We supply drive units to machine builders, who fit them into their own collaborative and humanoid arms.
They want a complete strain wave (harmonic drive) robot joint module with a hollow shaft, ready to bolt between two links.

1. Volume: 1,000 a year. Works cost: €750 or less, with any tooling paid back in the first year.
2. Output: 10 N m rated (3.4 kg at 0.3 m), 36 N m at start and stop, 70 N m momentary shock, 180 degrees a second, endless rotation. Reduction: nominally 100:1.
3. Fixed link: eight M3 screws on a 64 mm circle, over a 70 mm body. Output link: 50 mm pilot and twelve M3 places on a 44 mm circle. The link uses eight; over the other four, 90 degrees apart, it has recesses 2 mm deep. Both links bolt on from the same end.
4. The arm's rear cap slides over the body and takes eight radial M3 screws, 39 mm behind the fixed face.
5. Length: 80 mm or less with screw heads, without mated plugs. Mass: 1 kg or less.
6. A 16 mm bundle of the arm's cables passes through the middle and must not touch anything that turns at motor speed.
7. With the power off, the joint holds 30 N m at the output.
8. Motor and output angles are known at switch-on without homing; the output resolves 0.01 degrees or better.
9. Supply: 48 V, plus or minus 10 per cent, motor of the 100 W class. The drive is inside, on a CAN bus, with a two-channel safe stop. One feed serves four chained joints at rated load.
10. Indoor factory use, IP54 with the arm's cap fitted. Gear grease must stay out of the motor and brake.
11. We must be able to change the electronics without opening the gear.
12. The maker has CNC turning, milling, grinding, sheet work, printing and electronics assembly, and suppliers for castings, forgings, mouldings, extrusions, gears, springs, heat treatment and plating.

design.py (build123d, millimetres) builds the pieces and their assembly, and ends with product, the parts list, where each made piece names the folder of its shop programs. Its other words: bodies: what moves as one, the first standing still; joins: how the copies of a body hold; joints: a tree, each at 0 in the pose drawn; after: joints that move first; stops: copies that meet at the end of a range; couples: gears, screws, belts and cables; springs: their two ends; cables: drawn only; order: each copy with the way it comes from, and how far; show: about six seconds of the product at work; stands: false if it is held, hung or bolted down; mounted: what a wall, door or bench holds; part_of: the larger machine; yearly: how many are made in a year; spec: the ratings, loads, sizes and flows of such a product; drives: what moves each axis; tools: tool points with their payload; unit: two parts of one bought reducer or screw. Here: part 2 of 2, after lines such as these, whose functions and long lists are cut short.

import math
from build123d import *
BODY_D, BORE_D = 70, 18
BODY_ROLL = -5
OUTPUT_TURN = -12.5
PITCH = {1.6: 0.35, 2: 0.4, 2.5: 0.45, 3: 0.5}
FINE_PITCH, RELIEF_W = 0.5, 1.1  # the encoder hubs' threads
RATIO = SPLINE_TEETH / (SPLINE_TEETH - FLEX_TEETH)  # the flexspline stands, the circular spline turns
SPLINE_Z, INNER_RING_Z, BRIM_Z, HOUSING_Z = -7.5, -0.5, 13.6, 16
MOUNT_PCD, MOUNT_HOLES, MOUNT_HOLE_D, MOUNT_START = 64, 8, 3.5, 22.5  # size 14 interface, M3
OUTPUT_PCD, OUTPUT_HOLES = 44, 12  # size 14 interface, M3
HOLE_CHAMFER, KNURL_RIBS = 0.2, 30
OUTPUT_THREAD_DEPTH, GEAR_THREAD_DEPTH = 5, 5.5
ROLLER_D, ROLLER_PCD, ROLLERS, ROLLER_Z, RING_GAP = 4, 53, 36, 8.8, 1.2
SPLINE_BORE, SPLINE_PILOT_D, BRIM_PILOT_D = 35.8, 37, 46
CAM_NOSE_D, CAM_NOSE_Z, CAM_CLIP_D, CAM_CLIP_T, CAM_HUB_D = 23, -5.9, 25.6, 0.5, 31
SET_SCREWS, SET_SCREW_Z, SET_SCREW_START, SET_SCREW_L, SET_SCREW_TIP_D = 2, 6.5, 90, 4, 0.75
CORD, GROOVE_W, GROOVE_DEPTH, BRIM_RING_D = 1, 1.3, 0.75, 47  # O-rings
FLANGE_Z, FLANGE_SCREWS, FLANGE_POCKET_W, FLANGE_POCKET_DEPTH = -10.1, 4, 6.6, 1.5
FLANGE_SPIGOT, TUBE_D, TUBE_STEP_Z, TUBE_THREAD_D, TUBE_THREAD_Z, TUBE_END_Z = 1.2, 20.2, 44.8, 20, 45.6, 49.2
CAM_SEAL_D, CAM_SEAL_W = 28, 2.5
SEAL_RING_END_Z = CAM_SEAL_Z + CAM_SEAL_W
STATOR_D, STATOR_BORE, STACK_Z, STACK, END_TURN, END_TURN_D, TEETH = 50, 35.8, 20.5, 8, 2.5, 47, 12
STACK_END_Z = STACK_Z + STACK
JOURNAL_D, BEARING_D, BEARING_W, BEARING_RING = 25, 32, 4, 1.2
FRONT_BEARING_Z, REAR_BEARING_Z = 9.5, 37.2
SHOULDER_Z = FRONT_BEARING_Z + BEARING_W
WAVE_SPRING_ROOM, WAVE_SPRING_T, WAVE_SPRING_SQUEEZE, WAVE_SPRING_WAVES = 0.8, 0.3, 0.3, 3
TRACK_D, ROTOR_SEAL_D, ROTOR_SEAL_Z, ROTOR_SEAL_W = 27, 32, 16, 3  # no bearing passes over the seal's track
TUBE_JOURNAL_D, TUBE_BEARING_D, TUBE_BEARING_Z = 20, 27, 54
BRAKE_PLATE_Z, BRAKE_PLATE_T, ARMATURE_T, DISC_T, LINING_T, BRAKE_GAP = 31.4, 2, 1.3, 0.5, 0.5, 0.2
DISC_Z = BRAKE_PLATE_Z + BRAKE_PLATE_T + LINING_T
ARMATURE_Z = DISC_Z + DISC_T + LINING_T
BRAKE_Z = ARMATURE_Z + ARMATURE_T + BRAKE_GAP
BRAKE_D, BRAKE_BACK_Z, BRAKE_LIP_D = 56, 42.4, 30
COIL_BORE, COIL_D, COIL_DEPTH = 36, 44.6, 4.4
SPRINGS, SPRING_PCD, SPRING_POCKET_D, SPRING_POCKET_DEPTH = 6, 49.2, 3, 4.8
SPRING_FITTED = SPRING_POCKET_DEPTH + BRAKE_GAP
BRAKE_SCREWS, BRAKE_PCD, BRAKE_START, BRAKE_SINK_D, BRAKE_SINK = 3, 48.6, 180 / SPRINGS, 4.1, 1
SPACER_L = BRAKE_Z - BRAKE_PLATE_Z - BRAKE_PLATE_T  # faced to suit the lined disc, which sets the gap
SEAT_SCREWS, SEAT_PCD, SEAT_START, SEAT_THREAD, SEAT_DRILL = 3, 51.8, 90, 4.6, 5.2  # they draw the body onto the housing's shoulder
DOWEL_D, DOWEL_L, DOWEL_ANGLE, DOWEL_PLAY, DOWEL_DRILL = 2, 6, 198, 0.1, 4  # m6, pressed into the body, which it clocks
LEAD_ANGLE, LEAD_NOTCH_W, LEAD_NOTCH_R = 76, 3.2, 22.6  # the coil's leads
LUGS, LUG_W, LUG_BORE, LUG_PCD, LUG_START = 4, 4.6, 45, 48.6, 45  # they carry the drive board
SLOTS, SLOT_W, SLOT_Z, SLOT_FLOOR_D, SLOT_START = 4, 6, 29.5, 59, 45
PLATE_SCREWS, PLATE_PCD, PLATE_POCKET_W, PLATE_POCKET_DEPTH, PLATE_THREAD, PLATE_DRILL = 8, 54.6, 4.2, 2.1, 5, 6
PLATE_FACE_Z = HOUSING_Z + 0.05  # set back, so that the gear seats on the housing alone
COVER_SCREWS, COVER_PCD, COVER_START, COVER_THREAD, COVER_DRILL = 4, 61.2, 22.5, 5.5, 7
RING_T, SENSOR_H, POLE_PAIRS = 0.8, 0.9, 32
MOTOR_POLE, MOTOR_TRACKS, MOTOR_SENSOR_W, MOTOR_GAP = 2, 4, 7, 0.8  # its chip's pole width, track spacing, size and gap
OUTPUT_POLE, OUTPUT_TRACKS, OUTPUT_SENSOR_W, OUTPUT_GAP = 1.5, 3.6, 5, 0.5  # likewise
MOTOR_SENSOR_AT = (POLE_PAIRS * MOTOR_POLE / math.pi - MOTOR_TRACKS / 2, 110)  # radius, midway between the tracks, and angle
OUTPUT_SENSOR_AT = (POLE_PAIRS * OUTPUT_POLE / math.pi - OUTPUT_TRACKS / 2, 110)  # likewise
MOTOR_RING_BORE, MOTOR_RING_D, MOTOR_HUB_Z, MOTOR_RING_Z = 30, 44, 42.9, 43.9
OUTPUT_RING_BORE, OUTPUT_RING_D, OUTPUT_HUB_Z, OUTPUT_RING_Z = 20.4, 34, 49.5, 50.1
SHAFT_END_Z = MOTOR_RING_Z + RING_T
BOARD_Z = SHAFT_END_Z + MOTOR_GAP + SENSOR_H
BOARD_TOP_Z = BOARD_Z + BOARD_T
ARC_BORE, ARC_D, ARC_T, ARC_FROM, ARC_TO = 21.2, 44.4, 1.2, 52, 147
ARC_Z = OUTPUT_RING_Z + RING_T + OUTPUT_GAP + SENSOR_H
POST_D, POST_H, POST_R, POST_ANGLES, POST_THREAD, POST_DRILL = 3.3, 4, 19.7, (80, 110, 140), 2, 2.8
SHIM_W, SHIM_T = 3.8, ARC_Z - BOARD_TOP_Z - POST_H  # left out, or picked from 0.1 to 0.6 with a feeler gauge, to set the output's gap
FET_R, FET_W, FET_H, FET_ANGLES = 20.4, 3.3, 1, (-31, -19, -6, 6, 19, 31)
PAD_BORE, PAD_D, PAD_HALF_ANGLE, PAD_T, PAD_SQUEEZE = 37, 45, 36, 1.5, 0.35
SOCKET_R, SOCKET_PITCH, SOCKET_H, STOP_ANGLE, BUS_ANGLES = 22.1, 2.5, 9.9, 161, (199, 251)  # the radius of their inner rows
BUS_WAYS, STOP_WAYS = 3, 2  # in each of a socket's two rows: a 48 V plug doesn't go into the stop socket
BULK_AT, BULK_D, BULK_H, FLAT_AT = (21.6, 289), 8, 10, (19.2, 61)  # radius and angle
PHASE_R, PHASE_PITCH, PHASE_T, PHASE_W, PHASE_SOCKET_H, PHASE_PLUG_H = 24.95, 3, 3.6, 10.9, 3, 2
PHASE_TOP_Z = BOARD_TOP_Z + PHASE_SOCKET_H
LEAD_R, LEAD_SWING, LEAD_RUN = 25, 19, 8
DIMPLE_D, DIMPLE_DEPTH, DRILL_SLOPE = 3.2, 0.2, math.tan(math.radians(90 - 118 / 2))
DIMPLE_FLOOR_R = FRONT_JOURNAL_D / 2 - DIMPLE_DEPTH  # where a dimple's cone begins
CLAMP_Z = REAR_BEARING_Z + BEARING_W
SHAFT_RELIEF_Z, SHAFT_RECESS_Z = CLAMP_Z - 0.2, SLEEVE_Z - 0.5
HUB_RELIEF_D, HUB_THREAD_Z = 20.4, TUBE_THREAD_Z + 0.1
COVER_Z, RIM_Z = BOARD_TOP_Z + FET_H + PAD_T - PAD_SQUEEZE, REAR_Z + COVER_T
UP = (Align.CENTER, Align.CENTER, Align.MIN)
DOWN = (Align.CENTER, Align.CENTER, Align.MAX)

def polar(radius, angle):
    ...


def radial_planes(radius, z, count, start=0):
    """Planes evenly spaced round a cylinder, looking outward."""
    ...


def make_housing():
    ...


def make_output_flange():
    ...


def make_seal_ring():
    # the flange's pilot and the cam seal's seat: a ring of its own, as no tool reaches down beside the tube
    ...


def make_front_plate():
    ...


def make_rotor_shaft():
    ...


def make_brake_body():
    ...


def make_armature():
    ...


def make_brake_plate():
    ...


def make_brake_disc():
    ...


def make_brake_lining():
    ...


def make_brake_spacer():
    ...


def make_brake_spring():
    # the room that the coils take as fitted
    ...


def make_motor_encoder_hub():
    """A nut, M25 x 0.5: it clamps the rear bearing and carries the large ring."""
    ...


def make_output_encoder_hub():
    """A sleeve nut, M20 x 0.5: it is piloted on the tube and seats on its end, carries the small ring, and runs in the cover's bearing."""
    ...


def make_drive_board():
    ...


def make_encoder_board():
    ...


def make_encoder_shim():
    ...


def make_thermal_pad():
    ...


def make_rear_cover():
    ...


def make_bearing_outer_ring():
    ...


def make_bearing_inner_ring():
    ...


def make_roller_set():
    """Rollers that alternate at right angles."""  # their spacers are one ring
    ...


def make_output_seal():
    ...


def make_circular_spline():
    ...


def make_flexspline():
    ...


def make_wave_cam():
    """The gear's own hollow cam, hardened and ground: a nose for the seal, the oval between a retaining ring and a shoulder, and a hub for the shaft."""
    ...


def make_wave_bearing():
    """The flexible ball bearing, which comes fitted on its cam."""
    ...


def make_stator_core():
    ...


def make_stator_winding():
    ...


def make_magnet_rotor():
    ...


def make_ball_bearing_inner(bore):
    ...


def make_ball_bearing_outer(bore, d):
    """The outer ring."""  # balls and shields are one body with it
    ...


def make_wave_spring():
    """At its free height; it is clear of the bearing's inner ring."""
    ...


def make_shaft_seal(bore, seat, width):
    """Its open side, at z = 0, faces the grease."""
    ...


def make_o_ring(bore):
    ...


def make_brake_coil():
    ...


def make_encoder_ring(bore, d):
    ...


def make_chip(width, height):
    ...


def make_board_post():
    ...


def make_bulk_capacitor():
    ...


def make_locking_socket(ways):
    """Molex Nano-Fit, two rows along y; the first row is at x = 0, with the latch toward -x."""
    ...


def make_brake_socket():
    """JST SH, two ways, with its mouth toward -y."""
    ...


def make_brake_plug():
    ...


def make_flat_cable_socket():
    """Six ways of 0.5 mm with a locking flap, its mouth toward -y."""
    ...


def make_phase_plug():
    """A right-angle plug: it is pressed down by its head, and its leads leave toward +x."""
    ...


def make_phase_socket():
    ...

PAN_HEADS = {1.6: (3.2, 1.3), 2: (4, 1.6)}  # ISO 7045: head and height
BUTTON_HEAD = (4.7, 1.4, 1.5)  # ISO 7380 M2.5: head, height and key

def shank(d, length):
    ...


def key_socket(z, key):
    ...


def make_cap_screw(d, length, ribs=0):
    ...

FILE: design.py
def make_button_screw(d, length):
    head, height, key = BUTTON_HEAD
    with BuildPart() as screw:
        Cylinder(head / 2, height, align=UP)
        fillet(screw.edges().sort_by(Axis.Z)[-1], 0.85 * height)
        extrude(key_socket(height, key), -0.7 * height, mode=Mode.SUBTRACT)
        add(shank(d, length))
    return screw.part


def make_pan_screw(d, length):
    head, height = PAN_HEADS[d]
    with BuildPart() as screw:
        Cylinder(head / 2, height, align=UP)
        fillet(screw.edges().sort_by(Axis.Z)[-1], 0.5 * height)
        with Locations((0, 0, height)), PolarLocations(0, 2, 0, 180):
            Box(d, d / 4, 0.6 * height, align=DOWN, mode=Mode.SUBTRACT)
        add(shank(d, length))
    return screw.part


def make_set_screw(d, length):
    """ISO 4027, with a cone point."""
    point = (d - SET_SCREW_TIP_D) / 2 * DRILL_SLOPE
    with BuildPart() as screw:
        Cylinder(d / 2, length - point, align=DOWN)
        with Locations((0, 0, -length)):
            Cone(SET_SCREW_TIP_D / 2, d / 2, point, align=UP)
        extrude(key_socket(0, d / 2), -d / 2, mode=Mode.SUBTRACT)
    return screw.part


def make_dowel():
    with BuildPart() as dowel:
        Cylinder(DOWEL_D / 2, DOWEL_L, align=UP)
        chamfer(dowel.edges().filter_by(GeomType.CIRCLE), 0.2)
    return dowel.part


# ================================================================ places
AXIS = Plane((0, 0, BODY_D / 2), x_dir=(0, 0, 1), z_dir=(1, 0, 0)).location * Rot(0, 0, BODY_ROLL)
OUTPUT = AXIS * Rot(0, 0, OUTPUT_TURN)
FLIP = Rot(180, 0, 0)
BRAKE_SOCKET_PLACE = Rot(0, 0, LEAD_ANGLE) * Pos(LEAD_R, 0) * Rot(0, 0, LEAD_SWING) * Pos(0, LEAD_RUN)
SET_SCREW_TOP_R = DIMPLE_FLOOR_R - (DIMPLE_D - SET_SCREW_TIP_D) / 2 * DRILL_SLOPE + SET_SCREW_L  # its cone lies in the dimple's


def at(z, radius=0, angle=0, frame=AXIS):
    return frame * Rot(0, 0, angle) * Pos(radius, 0, z)


def around(z, pcd, count, start=0, frame=AXIS):
    return [at(z, pcd / 2, start + 360 * k / count, frame) for k in range(count)]


if __name__ == "__main__":
    lining, spring, spacer, post = make_brake_lining(), make_brake_spring(), make_brake_spacer(), make_board_post()
    inner_ring, outer_ring = make_ball_bearing_inner(JOURNAL_D), make_ball_bearing_outer(JOURNAL_D, BEARING_D)
    transistor, bus_socket, flat_socket = make_chip(FET_W, FET_H), make_locking_socket(BUS_WAYS), make_flat_cable_socket()
    flange_screw, gear_screw, plate_screw, brake_screw = make_cap_screw(3, 12, KNURL_RIBS), make_cap_screw(2.5, 20), make_cap_screw(2, 6), make_cap_screw(2, 10)
    set_screw, board_screw, arc_screw, cover_screw = make_set_screw(3, SET_SCREW_L), make_pan_screw(2, 5), make_pan_screw(1.6, 3), make_button_screw(2.5, 6)
    assembly = Compound(children=[
        AXIS * make_housing(),  # Housing-1
        AXIS * make_bearing_outer_ring(),  # Bearing outer ring-1
        AXIS * make_output_seal(),  # Output seal-1
        AXIS * make_flexspline(),  # Flexspline-1
        OUTPUT * make_roller_set(),  # Roller set-1
        OUTPUT * make_bearing_inner_ring(),  # Bearing inner ring-1
        OUTPUT * make_circular_spline(),  # Circular spline-1
        AXIS * make_wave_bearing(),  # Wave generator bearing-1
        AXIS * make_wave_cam(),  # Wave generator cam-1
        *[place * Rot(0, 90, 0) * set_screw for place in around(SET_SCREW_Z, 2 * SET_SCREW_TOP_R, SET_SCREWS, SET_SCREW_START)],  # Set screw
        *[place * gear_screw for place in around(SLOT_Z, MOUNT_PCD, SLOTS, SLOT_START)],  # Gear screw
        at((HOUSING_Z - GROOVE_DEPTH + PLATE_FACE_Z) / 2) * make_o_ring(BRIM_RING_D),  # Brim O-ring-1
        OUTPUT * make_output_flange(),  # Output flange-1
        OUTPUT * make_seal_ring(),  # Seal ring-1
        at(SEAL_RING_END_Z) * FLIP * make_shaft_seal(CAM_NOSE_D, CAM_SEAL_D, CAM_SEAL_W),  # Cam seal-1
        at(SPLINE_Z + GROOVE_DEPTH / 2) * make_o_ring(SPLINE_PILOT_D),  # Flange O-ring-1
        *[place * FLIP * flange_screw for place in around(FLANGE_Z + FLANGE_POCKET_DEPTH, OUTPUT_PCD, FLANGE_SCREWS, frame=OUTPUT)],  # Flange screw
        AXIS * make_front_plate(),  # Front plate-1
        *[place * FLIP * plate_screw for place in around(HOUSING_Z + PLATE_POCKET_DEPTH, PLATE_PCD, PLATE_SCREWS)],  # Plate screw
        at(ROTOR_SEAL_Z) * make_shaft_seal(TRACK_D, ROTOR_SEAL_D, ROTOR_SEAL_W),  # Rotor seal-1
        at(SHOULDER_Z + WAVE_SPRING_ROOM) * FLIP * make_wave_spring(),  # Wave spring-1
        AXIS * make_stator_core(),  # Stator core-1
        AXIS * make_stator_winding(),  # Stator winding-1
        AXIS * make_magnet_rotor(),  # Magnet rotor-1
        AXIS * make_rotor_shaft(),  # Rotor shaft-1
        *[at(z) * inner_ring for z in (FRONT_BEARING_Z, REAR_BEARING_Z)],  # Rotor bearing inner
        *[at(z) * outer_ring for z in (FRONT_BEARING_Z, REAR_BEARING_Z)],  # Rotor bearing outer
        AXIS * make_brake_body(),  # Brake body-1
        AXIS * make_brake_coil(),  # Brake coil-1
        *[place * spring for place in around(BRAKE_Z - BRAKE_GAP, SPRING_PCD, SPRINGS)],  # Brake spring
        at(ARMATURE_Z) * make_armature(),  # Armature-1
        at(DISC_Z) * make_brake_disc(),  # Brake disc-1
        *[at(z) * lining for z in (DISC_Z - LINING_T, DISC_Z + DISC_T)],  # Brake lining
        at(BRAKE_PLATE_Z) * make_brake_plate(),  # Brake plate-1
        *[place * spacer for place in around(BRAKE_Z - SPACER_L, BRAKE_PCD, BRAKE_SCREWS, BRAKE_START)],  # Brake spacer
        *[place * brake_screw for place in around(BRAKE_BACK_Z - BRAKE_SINK, BRAKE_PCD, BRAKE_SCREWS, BRAKE_START)],  # Brake screw
        *[place * brake_screw for place in around(BRAKE_BACK_Z, SEAT_PCD, SEAT_SCREWS, SEAT_START)],  # Seat screw
        at(BRAKE_Z - DOWEL_L / 2, SEAT_PCD / 2, DOWEL_ANGLE) * make_dowel(),  # Dowel-1
        AXIS * make_motor_encoder_hub(),  # Motor encoder hub-1
        at(MOTOR_RING_Z) * make_encoder_ring(MOTOR_RING_BORE, MOTOR_RING_D),  # Motor encoder ring-1
        at(BOARD_Z) * make_drive_board(),  # Drive board-1
        *[place * board_screw for place in around(BOARD_TOP_Z, LUG_PCD, LUGS, LUG_START)],  # Board screw
        at(BOARD_Z - SENSOR_H, *MOTOR_SENSOR_AT) * make_chip(MOTOR_SENSOR_W, SENSOR_H),  # Motor encoder sensor-1
        *[at(BOARD_TOP_Z, FET_R, angle) * transistor for angle in FET_ANGLES],  # Power transistor
        *[at(BOARD_TOP_Z, SOCKET_R, angle) * bus_socket for angle in BUS_ANGLES],  # Bus socket
        at(BOARD_TOP_Z, SOCKET_R, STOP_ANGLE) * make_locking_socket(STOP_WAYS),  # Stop socket-1
        at(BOARD_TOP_Z, *BULK_AT) * make_bulk_capacitor(),  # Bulk capacitor-1
        at(BOARD_TOP_Z) * BRAKE_SOCKET_PLACE * make_brake_socket(),  # Brake socket-1
        at(BOARD_TOP_Z) * BRAKE_SOCKET_PLACE * make_brake_plug(),  # Brake plug-1
        at(PHASE_TOP_Z, PHASE_R) * make_phase_socket(),  # Phase socket-1
        at(PHASE_TOP_Z, PHASE_R) * make_phase_plug(),  # Phase plug-1
        *[at(z, *FLAT_AT) * flat_socket for z in (BOARD_TOP_Z, ARC_Z + ARC_T)],  # Flat cable socket
        *[at(BOARD_TOP_Z, POST_R, angle) * post for angle in POST_ANGLES],  # Board post
        OUTPUT * make_output_encoder_hub(),  # Output encoder hub-1
        at(OUTPUT_RING_Z) * make_encoder_ring(OUTPUT_RING_BORE, OUTPUT_RING_D),  # Output encoder ring-1
        at(ARC_Z - SHIM_T) * make_encoder_shim(),  # Encoder shim-1
        at(ARC_Z) * make_encoder_board(),  # Encoder board-1
        at(ARC_Z - SENSOR_H, *OUTPUT_SENSOR_AT) * make_chip(OUTPUT_SENSOR_W, SENSOR_H),  # Output encoder sensor-1
        *[at(ARC_Z + ARC_T, POST_R, angle) * arc_screw for angle in POST_ANGLES],  # Encoder screw
        AXIS * make_rear_cover(),  # Rear cover-1
        at(TUBE_BEARING_Z) * make_ball_bearing_inner(TUBE_JOURNAL_D),  # Tube bearing inner-1
        at(TUBE_BEARING_Z) * make_ball_bearing_outer(TUBE_JOURNAL_D, TUBE_BEARING_D),  # Tube bearing outer-1
        at(COVER_Z - PAD_T) * make_thermal_pad(),  # Thermal pad-1
        *[place * cover_screw for place in around(RIM_Z, COVER_PCD, COVER_SCREWS, COVER_START)],  # Cover screw
    ])


# ================================================================ the product
def point(place):
    return [round(v, 3) for v in place.position]


def way(place, *direction):
    return [round(v, 4) for v in (place * Pos(*direction)).position - place.position]


def cable(d, finish, frame, stations):
    return {"d": d, "finish": finish, "through": [["frame", point(frame * Pos(*p)), way(frame, *heading)] for p, heading in stations]}


def copies(name, count):
    return [f"{name}-{k + 1}" for k in range(count)]


def made(name, material, finish, **more):
    return {name: {"folder": name.lower().replace(" ", "_"), "material": material, "finish": finish, **more}}


def bought(name, what, finish, **more):
    return {name: {"bought": what, "finish": finish, **more}}


def tapped(pcd, count, start, d, z0, z1):
    spots = [polar(pcd / 2, start + 360 * k / count) for k in range(count)]
    return [{"male": False, "d": d, "pitch": PITCH[d], "from": [*p, z0], "to": [*p, z1]} for p in spots]


def cam_threads():
    planes = radial_planes(CAM_HUB_D / 2, SET_SCREW_Z, SET_SCREWS, SET_SCREW_START)
    return [{"male": False, "d": 3, "pitch": PITCH[3], "from": list(p.origin), "to": list(p.offset((JOURNAL_D - CAM_HUB_D) / 2).origin)} for p in planes]


def fine_thread(male, d, z0, z1):
    return [{"male": male, "d": d, "pitch": FINE_PITCH, "from": [0, 0, z0], "to": [0, 0, z1]}]


def put(names, side, travel):
    return {"put": [names] if isinstance(names, str) else names, "from": side, "travel": travel}


GEAR = "strain wave reducer, size 14, 100:1, hat type, with cross roller bearing, seal and hollow wave generator"
MOTOR = "frameless torque motor 50 x 8, 48 V 100 W, 3.3 A rated, 11 A peak"
BALL_BEARING, TUBE_BEARING = "ball bearing 6705-ZZ, 25 x 32 x 4", "ball bearing 6704-2RS, 20 x 27 x 4"
FRONT, REAR = [-1, 0, 0], [1, 0, 0]
RADIAL, TANGENTIAL, AXIAL = (1, 0, 0), (0, 1, 0), (0, 0, 1)
GEAR_UNIT = ["Bearing outer ring-1", "Output seal-1", "Flexspline-1", "Roller set-1", "Bearing inner ring-1", "Circular spline-1"]
ON_DRIVE_BOARD = ["Motor encoder sensor-1", *copies("Power transistor", 6), *copies("Bus socket", 2), "Stop socket-1", "Phase socket-1", "Brake socket-1",
                  "Bulk capacitor-1", "Flat cable socket-1", *copies("Board post", 3)]
PHASE_BEND, LEAD_BEND, FLAT_BEND = 3.9, 2.4, (ARC_Z + ARC_T - BOARD_TOP_Z) / 2


def phase_lead(k, finish):
    """From the end turns out into the housing's channel, along it, and in over the board's edge to the plug."""
    x, y, start_z, plug_z = PHASE_R + PHASE_T / 2, (k - 1) * PHASE_PITCH, STACK_END_Z + END_TURN / 2, PHASE_TOP_Z + PHASE_PLUG_H / 2
    return cable(1.3, finish, AXIS, [((math.sqrt((END_TURN_D / 2) ** 2 - y ** 2), y, start_z), RADIAL), ((x, y, start_z), RADIAL),
                                     ((x + PHASE_BEND, y, start_z + PHASE_BEND), AXIAL), ((x + PHASE_BEND, y, plug_z - PHASE_BEND), AXIAL), ((x, y, plug_z), (-1, 0, 0))])


def brake_lead(side, finish):
    """From the coil out through the body's notch, up through the board's, and over to the plug."""
    frame, x = at(0, LEAD_R, LEAD_ANGLE) * Rot(0, 0, LEAD_SWING), side * 0.5
    outward, bend = (*polar(1, -LEAD_SWING), 0), LEAD_R + x - COIL_D / 2 + 0.1
    start_z, plug_z = BRAKE_Z + COIL_DEPTH / 2 - x, BOARD_TOP_Z + 1.45
    return cable(0.7, finish, frame, [((x - bend * outward[0], -bend * outward[1], start_z), outward), ((x, 0, start_z + bend), AXIAL),
                                      ((x, 0, plug_z - LEAD_BEND), AXIAL), ((x, LEAD_BEND, plug_z), TANGENTIAL), ((x, LEAD_RUN - 3.6, plug_z), TANGENTIAL)])


def flat_core(k):
    x, z, back = (k - 2.5) * 0.5, BOARD_TOP_Z + 0.5, (0, -1, 0)
    return cable(0.3, "white plastic", at(0, *FLAT_AT), [((x, -0.7, z), back), ((x, -3.8, z), back), ((x, -3.8 - FLAT_BEND, z + FLAT_BEND), AXIAL),
                                                         ((x, -3.8, z + 2 * FLAT_BEND), TANGENTIAL), ((x, -0.7, z + 2 * FLAT_BEND), TANGENTIAL)])


product = {
    "name": "Hollow-shaft robot joint module, 70 mm, 100:1",
    "yearly": 1000,
    "part_of": "robot arm",
    "stands": False,
    "mounted": ["Bearing outer ring-1"],
    "pieces": {
        **made("Housing", "aluminium 6061-T6", "aluminium"),
        **made("Output flange", "aluminium 6061-T6", "aluminium", threads=fine_thread(True, TUBE_THREAD_D, TUBE_THREAD_Z, TUBE_END_Z)),
        **made("Seal ring", "aluminium 6061-T6", "aluminium"),
        **made("Front plate", "aluminium 6061-T6", "aluminium"),
        **made("Rear cover", "aluminium 6061-T6", "aluminium"),
        **made("Rotor shaft", "alloy steel 42CrMo4", "steel", threads=fine_thread(True, JOURNAL_D, SHAFT_RELIEF_Z + RELIEF_W, SHAFT_END_Z)),
        **made("Brake body", "free-cutting steel 11SMnPb30", "nickel"),
        **made("Armature", "steel DC01", "nickel"),
        **made("Brake plate", "steel DC01", "nickel"),
        **made("Brake disc", "stainless steel 304", "stainless steel"),
        **made("Brake lining", "phenolic laminate", "#5a4630 plastic"),  # a resin-bonded friction sheet
        **made("Brake spacer", "stainless steel 303", "stainless steel"),
        **made("Brake spring", "spring steel", "steel"),
        **made("Motor encoder hub", "stainless steel 430", "stainless steel", threads=fine_thread(False, JOURNAL_D, CLAMP_Z, SHAFT_END_Z)),
        **made("Output encoder hub", "stainless steel 430", "stainless steel", threads=fine_thread(False, TUBE_THREAD_D, HUB_THREAD_Z, TUBE_END_Z - RELIEF_W)),
        **made("Drive board", "FR4", "green plastic"),
        **made("Encoder board", "FR4", "black plastic"),
        **made("Encoder shim", "PET", "#c98a2b plastic"),
        **made("Thermal pad", "silicone", "#7fa6c9 rubber"),  # a soft, ceramic-filled gap filler
        **bought("Bearing outer ring", GEAR, "steel", material="bearing steel 100Cr6", grams=136,
                 threads=tapped(MOUNT_PCD, SLOTS, SLOT_START, 2.5, BRIM_Z, BRIM_Z - GEAR_THREAD_DEPTH)),
        **bought("Bearing inner ring", GEAR, "#6f6c6c steel", material="bearing steel 100Cr6", grams=91,
                 threads=tapped(OUTPUT_PCD, OUTPUT_HOLES, 0, 3, INNER_RING_Z, INNER_RING_Z + OUTPUT_THREAD_DEPTH)),
        **bought("Roller set", GEAR, "steel", material="bearing steel 100Cr6", grams=14),
        **bought("Output seal", GEAR, "black rubber", material="rubber NBR", grams=4),
        **bought("Circular spline", GEAR, "#6f6c6c steel", material="ductile iron", grams=44),
        **bought("Flexspline", GEAR, "steel", material="alloy steel 42CrMo4", grams=47),
        **bought("Wave generator bearing", GEAR, "steel", material="bearing steel 100Cr6", grams=13),
        **bought("Wave generator cam", GEAR, "steel", material="alloy steel 42CrMo4", grams=19, threads=cam_threads()),
        **bought("Stator core", MOTOR, "steel", material="electrical steel M270-35A", grams=31),
        **bought("Stator winding", MOTOR, "copper", material="copper", grams=33),
        **bought("Magnet rotor", MOTOR, "nickel", grams=20),
        **bought("Rotor bearing inner", BALL_BEARING, "steel", material="bearing steel 100Cr6", grams=3),
        **bought("Rotor bearing outer", BALL_BEARING, "steel", material="bearing steel 100Cr6", grams=4),
        **bought("Tube bearing inner", TUBE_BEARING, "steel", material="bearing steel 100Cr6", grams=2.5),
        **bought("Tube bearing outer", TUBE_BEARING, "steel", material="bearing steel 100Cr6", grams=3.5),
        **bought("Wave spring", "wave spring washer 31.6 x 28 x 0.3, three waves, 1.1 mm free, 22 N at 0.8 mm", "blackened steel", material="spring steel", grams=0.4, flexible=True),
        **bought("Rotor seal", "shaft seal 27 x 32 x 3, FKM", "black rubber", material="rubber FKM", grams=1),
        **bought("Cam seal", "shaft seal 23 x 28 x 2.5, FKM", "black rubber", material="rubber FKM", grams=0.8),
        **bought("Brim O-ring", f"ORING {BRIM_RING_D}x{CORD}", "black rubber", material="rubber NBR"),
        **bought("Flange O-ring", f"ORING {SPLINE_PILOT_D}x{CORD}", "black rubber", material="rubber NBR"),
        **bought("Brake coil", "self-bonded brake coil 24 V 8 W, 72 ohm", "copper", material="copper", grams=14),
        **bought("Motor encoder ring", "magnetic nonius ring 44 x 30, 32 pole pairs, 2.0 mm poles", "#2a2c30 plastic", grams=2.5),
        **bought("Output encoder ring", "magnetic nonius ring 34 x 20.4, 32 pole pairs, 1.5 mm poles", "#2a2c30 plastic", grams=1.7),
        **bought("Motor encoder sensor", "absolute nonius encoder chip for 2.0 mm poles, iC-MU200 type, QFN48, 5 V", "black plastic", grams=0.15),
        **bought("Output encoder sensor", "absolute nonius encoder chip for 1.5 mm poles, iC-MU150 type, DFN16, 5 V, 19 bits", "black plastic", grams=0.1),
        **bought("Power transistor", "MOSFET CSD19537Q3, 100 V 50 A", "black plastic", grams=0.1),
        **bought("Bulk capacitor", "electrolytic capacitor 47 uF 80 V, 8 x 10, 125 C", "aluminium", grams=0.9),
        **bought("Bus socket", "locking socket Molex Nano-Fit 105310, 2 x 3 ways, black key, 6.5 A a way", "black plastic", grams=1),
        **bought("Stop socket", "locking socket Molex Nano-Fit 105310, 2 x 2 ways, natural key, 6.5 A a way", "white plastic", grams=0.7),
        **bought("Brake socket", "socket JST SM02B-SRSS, 2 ways, 1 A", "white plastic", grams=0.1),
        **bought("Brake plug", "keyed plug JST SHR-02V, 2 ways, 1 A", "white plastic", grams=0.1),
        **bought("Phase socket", "keyed power socket, 3 ways of 3 mm, 15 A", "white plastic", grams=0.5),
        **bought("Phase plug", "keyed right-angle power plug, 3 ways of 3 mm, 15 A", "white plastic", grams=0.5),
        **bought("Flat cable socket", "flat cable socket Hirose FH34SRJ-6S, 0.5 A", "white plastic", grams=0.05),
        **bought("Board post", "solder-on steel spacer WA-SMSI M1.6 x 4", "tin", material="mild steel S235", grams=0.25,
                 threads=tapped(0, 1, 0, 1.6, POST_H, POST_H - POST_THREAD)),
        **bought("Flange screw", "ISO4762 M3x12", "nickel"),
        **bought("Gear screw", "ISO4762 M2.5x20", "nickel"),
        **bought("Plate screw", "ISO4762 M2x6", "nickel"),
        **bought("Brake screw", "ISO4762 M2x10", "nickel"),
        **bought("Seat screw", "ISO4762 M2x10", "nickel"),
        **bought("Dowel", "ISO2338 2x6", "steel"),
        **bought("Set screw", "cone point set screw ISO 4027 M3 x 4", "blackened steel", material="bolt steel 23MnB4", grams=0.15,
                 threads=[{"male": True, "d": 3, "pitch": PITCH[3], "from": [0, 0, 0], "to": [0, 0, -SET_SCREW_L]}]),
        **bought("Board screw", "ISO7045 M2x5", "nickel"),
        **bought("Encoder screw", "ISO7045 M1.6x3", "nickel"),
        **bought("Cover screw", "ISO7380 M2.5x6", "nickel"),
    },
    # The rollers go round with the output, and the whole flexible bearing with the rotor
    "bodies": {
        "frame": ["Housing-1"],
        "output": ["Output flange-1", "Seal ring-1", "Cam seal-1", "Flange O-ring-1", *copies("Flange screw", FLANGE_SCREWS), "Circular spline-1",
                   "Bearing inner ring-1", "Roller set-1", "Output encoder hub-1", "Output encoder ring-1", "Tube bearing inner-1"],
        "rotor": ["Rotor shaft-1", "Magnet rotor-1", "Wave generator cam-1", "Wave generator bearing-1", *copies("Set screw", SET_SCREWS),
                  *copies("Rotor bearing inner", 2), "Brake disc-1", *copies("Brake lining", 2), "Motor encoder hub-1", "Motor encoder ring-1"],
        "armature": ["Armature-1"],
    },
    # "glue" is retaining compound on round seats and epoxy elsewhere. All screws and both hub nuts are set with medium thread locker.
    "joins": [
        ["Stator core-1", "Housing-1", "glue"],
        ["Magnet rotor-1", "Rotor shaft-1", "glue"],
        ["Wave generator cam-1", "Rotor shaft-1", "press"],  # the fit centres it; the set screws take the torque and 100 N of gear thrust, either way
        ["Rotor bearing inner-1", "Rotor shaft-1", "press"],
        ["Rotor bearing outer-2", "Brake body-1", "glue"],
        ["Tube bearing outer-1", "Rear cover-1", "glue"],
        ["Seal ring-1", "Output flange-1", "press"],
        ["Cam seal-1", "Seal ring-1", "press"],
        ["Dowel-1", "Brake body-1", "press"],
        ["Rotor seal-1", "Front plate-1", "press"],
        ["Brake coil-1", "Brake body-1", "glue"],
        *[[lining, "Brake disc-1", "glue"] for lining in copies("Brake lining", 2)],
        ["Motor encoder ring-1", "Motor encoder hub-1", "glue"],
        ["Output encoder ring-1", "Output encoder hub-1", "glue"],
        ["Thermal pad-1", "Rear cover-1", "glue"],  # by its own tacky face
        *[[f"{lead} plug-1", f"{lead} socket-1", "press"] for lead in ("Brake", "Phase")],  # friction locks that unplug by hand
        *[[part, "Drive board-1", "solder"] for part in ON_DRIVE_BOARD],
        *[[part, "Encoder board-1", "solder"] for part in ("Output encoder sensor-1", "Flat cable socket-2")],
    ],
    "joints": [
        {"name": "axis", "type": "hinge", "on": "frame", "moves": "output", "at": point(at(ROLLER_Z)), "axis": REAR, "after": {"brake": BRAKE_GAP}},  # endless
        {"name": "rotor", "type": "hinge", "on": "frame", "moves": "rotor", "at": point(at(STACK_Z + STACK / 2)), "axis": REAR},
        {"name": "brake", "type": "slide", "on": "frame", "moves": "armature", "at": point(at(ARMATURE_Z)), "axis": REAR, "range": [0, BRAKE_GAP]},  # the coil draws it
    ],
    "stops": [
        {"joint": "brake", "at": 0, "between": ["Armature-1", "Brake lining-2"]},
        {"joint": "brake", "at": BRAKE_GAP, "between": ["Armature-1", "Brake body-1"]},
    ],
    "couples": [{"follows": "rotor", "drive": "axis", "ratio": RATIO, "between": ["Wave generator bearing-1", "Circular spline-1"], "unit": True}],
    "springs": [{"copy": name, "from": ["armature", point(place)], "to": ["frame", point(place * Pos(0, 0, SPRING_FITTED))]}
                for name, place in zip(copies("Brake spring", SPRINGS), around(BRAKE_Z - BRAKE_GAP, SPRING_PCD, SPRINGS))],
    "drives": [{"joint": "axis", "by": ["Stator core-1", "Magnet rotor-1"], "rated": 10, "peak": 36, "speed": 180, "brake": True}],
    "tools": [{"on": "Output flange-1", "at": point(at(FLANGE_Z)), "payload_kg": 3.4}],  # the rated 10 N m: 3.4 kg at 0.3 m on the arm's next link
    # Rails: 48 V, 2.5 A rated and 8 A in peaks, at either bus socket; the other feeds the next joint. Each pole has two contacts, 13 A together,
    #        so one feed, fused at 12 A in the arm's supply, carries four joints at rated load;
    #        5 V, 0.6 A, from the drive's 100 V step-down converter; 3.3 V, 0.5 A, from its linear regulator.
    # Over-voltage: 47 uF damp the rail as it is plugged in, and a 600 W suppressor clamps it. The arm's supply has the braking resistor;
    #        should the rail pass 58 V, the drive shorts the windings and drops the brake.
    # Motor, 3.3 A rated and 11 A peak: gate driver and six 50 A transistors; three 0.5 mm2 PTFE leads to the 15 A phase plug.
    #        Each phase has a 4 milliohm shunt, which the driver's amplifier reads through a pair of tracks of its own.
    # Brake, 24 V 0.33 A: 48 V for 0.1 s to pull in, then quarter duty; two leads to the brake plug. Each lead has a switch of its own, which is off
    #        while the controller or its watchdog is in reset; the coil's voltage is read back, and both switches are tested before each release.
    # Motor encoder: its chip sits on the drive board. Output encoder, single-turn: SPI and 5 V through the six-way flat cable.
    # Temperature sensor: a thermistor beside the transistors. Bus: CAN on both bus sockets, with a TVS array between them and the transceiver.
    # Stop: two 24 V channels, each with its own return, on the four-way stop socket; the arm's harness branches them to each joint. Losing either one
    #        blocks the gate driver and opens one of the brake's switches; the controller only reads them, through 100 k.
    "cables": [
        *[phase_lead(k, finish) for k, finish in enumerate(("red plastic", "yellow plastic", "blue plastic"))],
        brake_lead(1, "red plastic"), brake_lead(-1, "black plastic"),
        *[flat_core(k) for k in range(6)],  # one flat cable as six cores
    ],
    "order": [
        {"put": ["Housing-1"]},
        put(["Stator core-1", "Stator winding-1"], FRONT, 25),
        {"group": "front plate", "steps": [{"put": ["Front plate-1"]}, put("Rotor seal-1", REAR, 10)]},
        put("@front plate", FRONT, 15),
        put(copies("Plate screw", PLATE_SCREWS), FRONT, 20),
        {"group": "brake disc", "steps": [{"put": ["Brake disc-1"]}, put("Brake lining-1", FRONT, 8), put("Brake lining-2", REAR, 8)]},
        {"group": "motor encoder", "steps": [{"put": ["Motor encoder hub-1"]}, put("Motor encoder ring-1", REAR, 8)]},

        # brake and rotor are one cartridge: the shaft's flats pick up the loose disc in plain view, before the plate is screwed down on it
        {"group": "rotor", "steps": [{"put": ["Brake body-1"]}, put("Dowel-1", FRONT, 10), put("Brake coil-1", FRONT, 12),
                                     put(["Rotor bearing inner-2", "Rotor bearing outer-2"], REAR, 14),
                                     put(copies("Brake spring", SPRINGS), FRONT, 12), put(copies("Brake spacer", BRAKE_SCREWS), FRONT, 12),
                                     put("Armature-1", FRONT, 12), put("@brake disc", FRONT, 12), put("Rotor shaft-1", FRONT, 18),
                                     put("@motor encoder", REAR, 12), put("Brake plate-1", FRONT, 35), put(copies("Brake screw", BRAKE_SCREWS), REAR, 20),
                                     put("Magnet rotor-1", FRONT, 30)]},
        put("@rotor", REAR, 55),  # on a mandrel through its bore; the motor's leads lie back in their channel
        put(copies("Seat screw", SEAT_SCREWS), REAR, 25),
        put("Wave spring-1", FRONT, 15),
        put(["Rotor bearing inner-1", "Rotor bearing outer-1"], FRONT, 15),  # the shaft's rear end takes the press, here and for the cam
        put(["Wave generator cam-1", "Wave generator bearing-1"], FRONT, 12),
        *[put(name, way(place, *RADIAL), 25) for name, place in zip(copies("Set screw", SET_SCREWS), around(SET_SCREW_Z, CAM_HUB_D, SET_SCREWS, SET_SCREW_START))],
        {"group": "gear", "steps": [{"put": GEAR_UNIT}, put("Brim O-ring-1", REAR, 8)]},
        put("@gear", FRONT, 32),  # the rotor is turned slowly, while a bench supply holds the brake open
        put(copies("Gear screw", SLOTS), REAR, 50),
        put("Flange O-ring-1", FRONT, 8),
        {"group": "flange", "steps": [{"put": ["Output flange-1"]}, put("Seal ring-1", REAR, 62), put("Cam seal-1", REAR, 62)]},
        put("@flange", FRONT, 70),
        put(copies("Flange screw", FLANGE_SCREWS), FRONT, 20),
        # the boards' own parts are reflowed with the rest; the bus, stop and phase sockets are soldered after them and their tails clipped to 0.7
        {"group": "drive", "steps": [{"put": ["Drive board-1"]}, put(ON_DRIVE_BOARD[0], FRONT, 10), put(ON_DRIVE_BOARD[1:], REAR, 12)]},
        put("@drive", REAR, 20),
        put(copies("Board screw", LUGS), REAR, 20),
        put("Phase plug-1", REAR, 8),
        {"put": ["Brake plug-1"], "path": [way(AXIS * BRAKE_SOCKET_PLACE, 0, -3, 0), [15, 0, 0]]},
        {"group": "output encoder", "steps": [{"put": ["Output encoder hub-1"]}, put("Output encoder ring-1", REAR, 18)]},
        put("@output encoder", REAR, 20),
        put("Encoder shim-1", REAR, 12),
        {"group": "reader", "steps": [{"put": ["Encoder board-1"]}, put("Output encoder sensor-1", FRONT, 8), put("Flat cable socket-2", REAR, 8)]},
        put("@reader", REAR, 18),
        put(copies("Encoder screw", len(POST_ANGLES)), REAR, 18),
        {"group": "cover", "steps": [{"put": ["Rear cover-1"]}, put(["Tube bearing inner-1", "Tube bearing outer-1"], FRONT, 12), put("Thermal pad-1", FRONT, 8)]},
        put("@cover", REAR, 22),
        put(copies("Cover screw", COVER_SCREWS), REAR, 22),
    ],
    "show": [
        {"move": {"brake": BRAKE_GAP}, "seconds": 0.3},
        {"move": {"axis": 360}, "seconds": 2.7},
        {"move": {"axis": 0}, "seconds": 2.7},
        {"move": {"brake": 0}, "seconds": 0.3},
    ],
    "spec": {
        "grams": 870,
        "size": [None, BODY_D, BODY_D],
        "volts": 48,
        "watts": 100,
        "mates": [["Bearing outer ring-1", f"PCD {MOUNT_PCD}"], ["Output flange-1", f"PCD {OUTPUT_PCD}"]],
        "loads": [{"joint": "axis", "newton_metres": 70}],  # momentary
    },
}
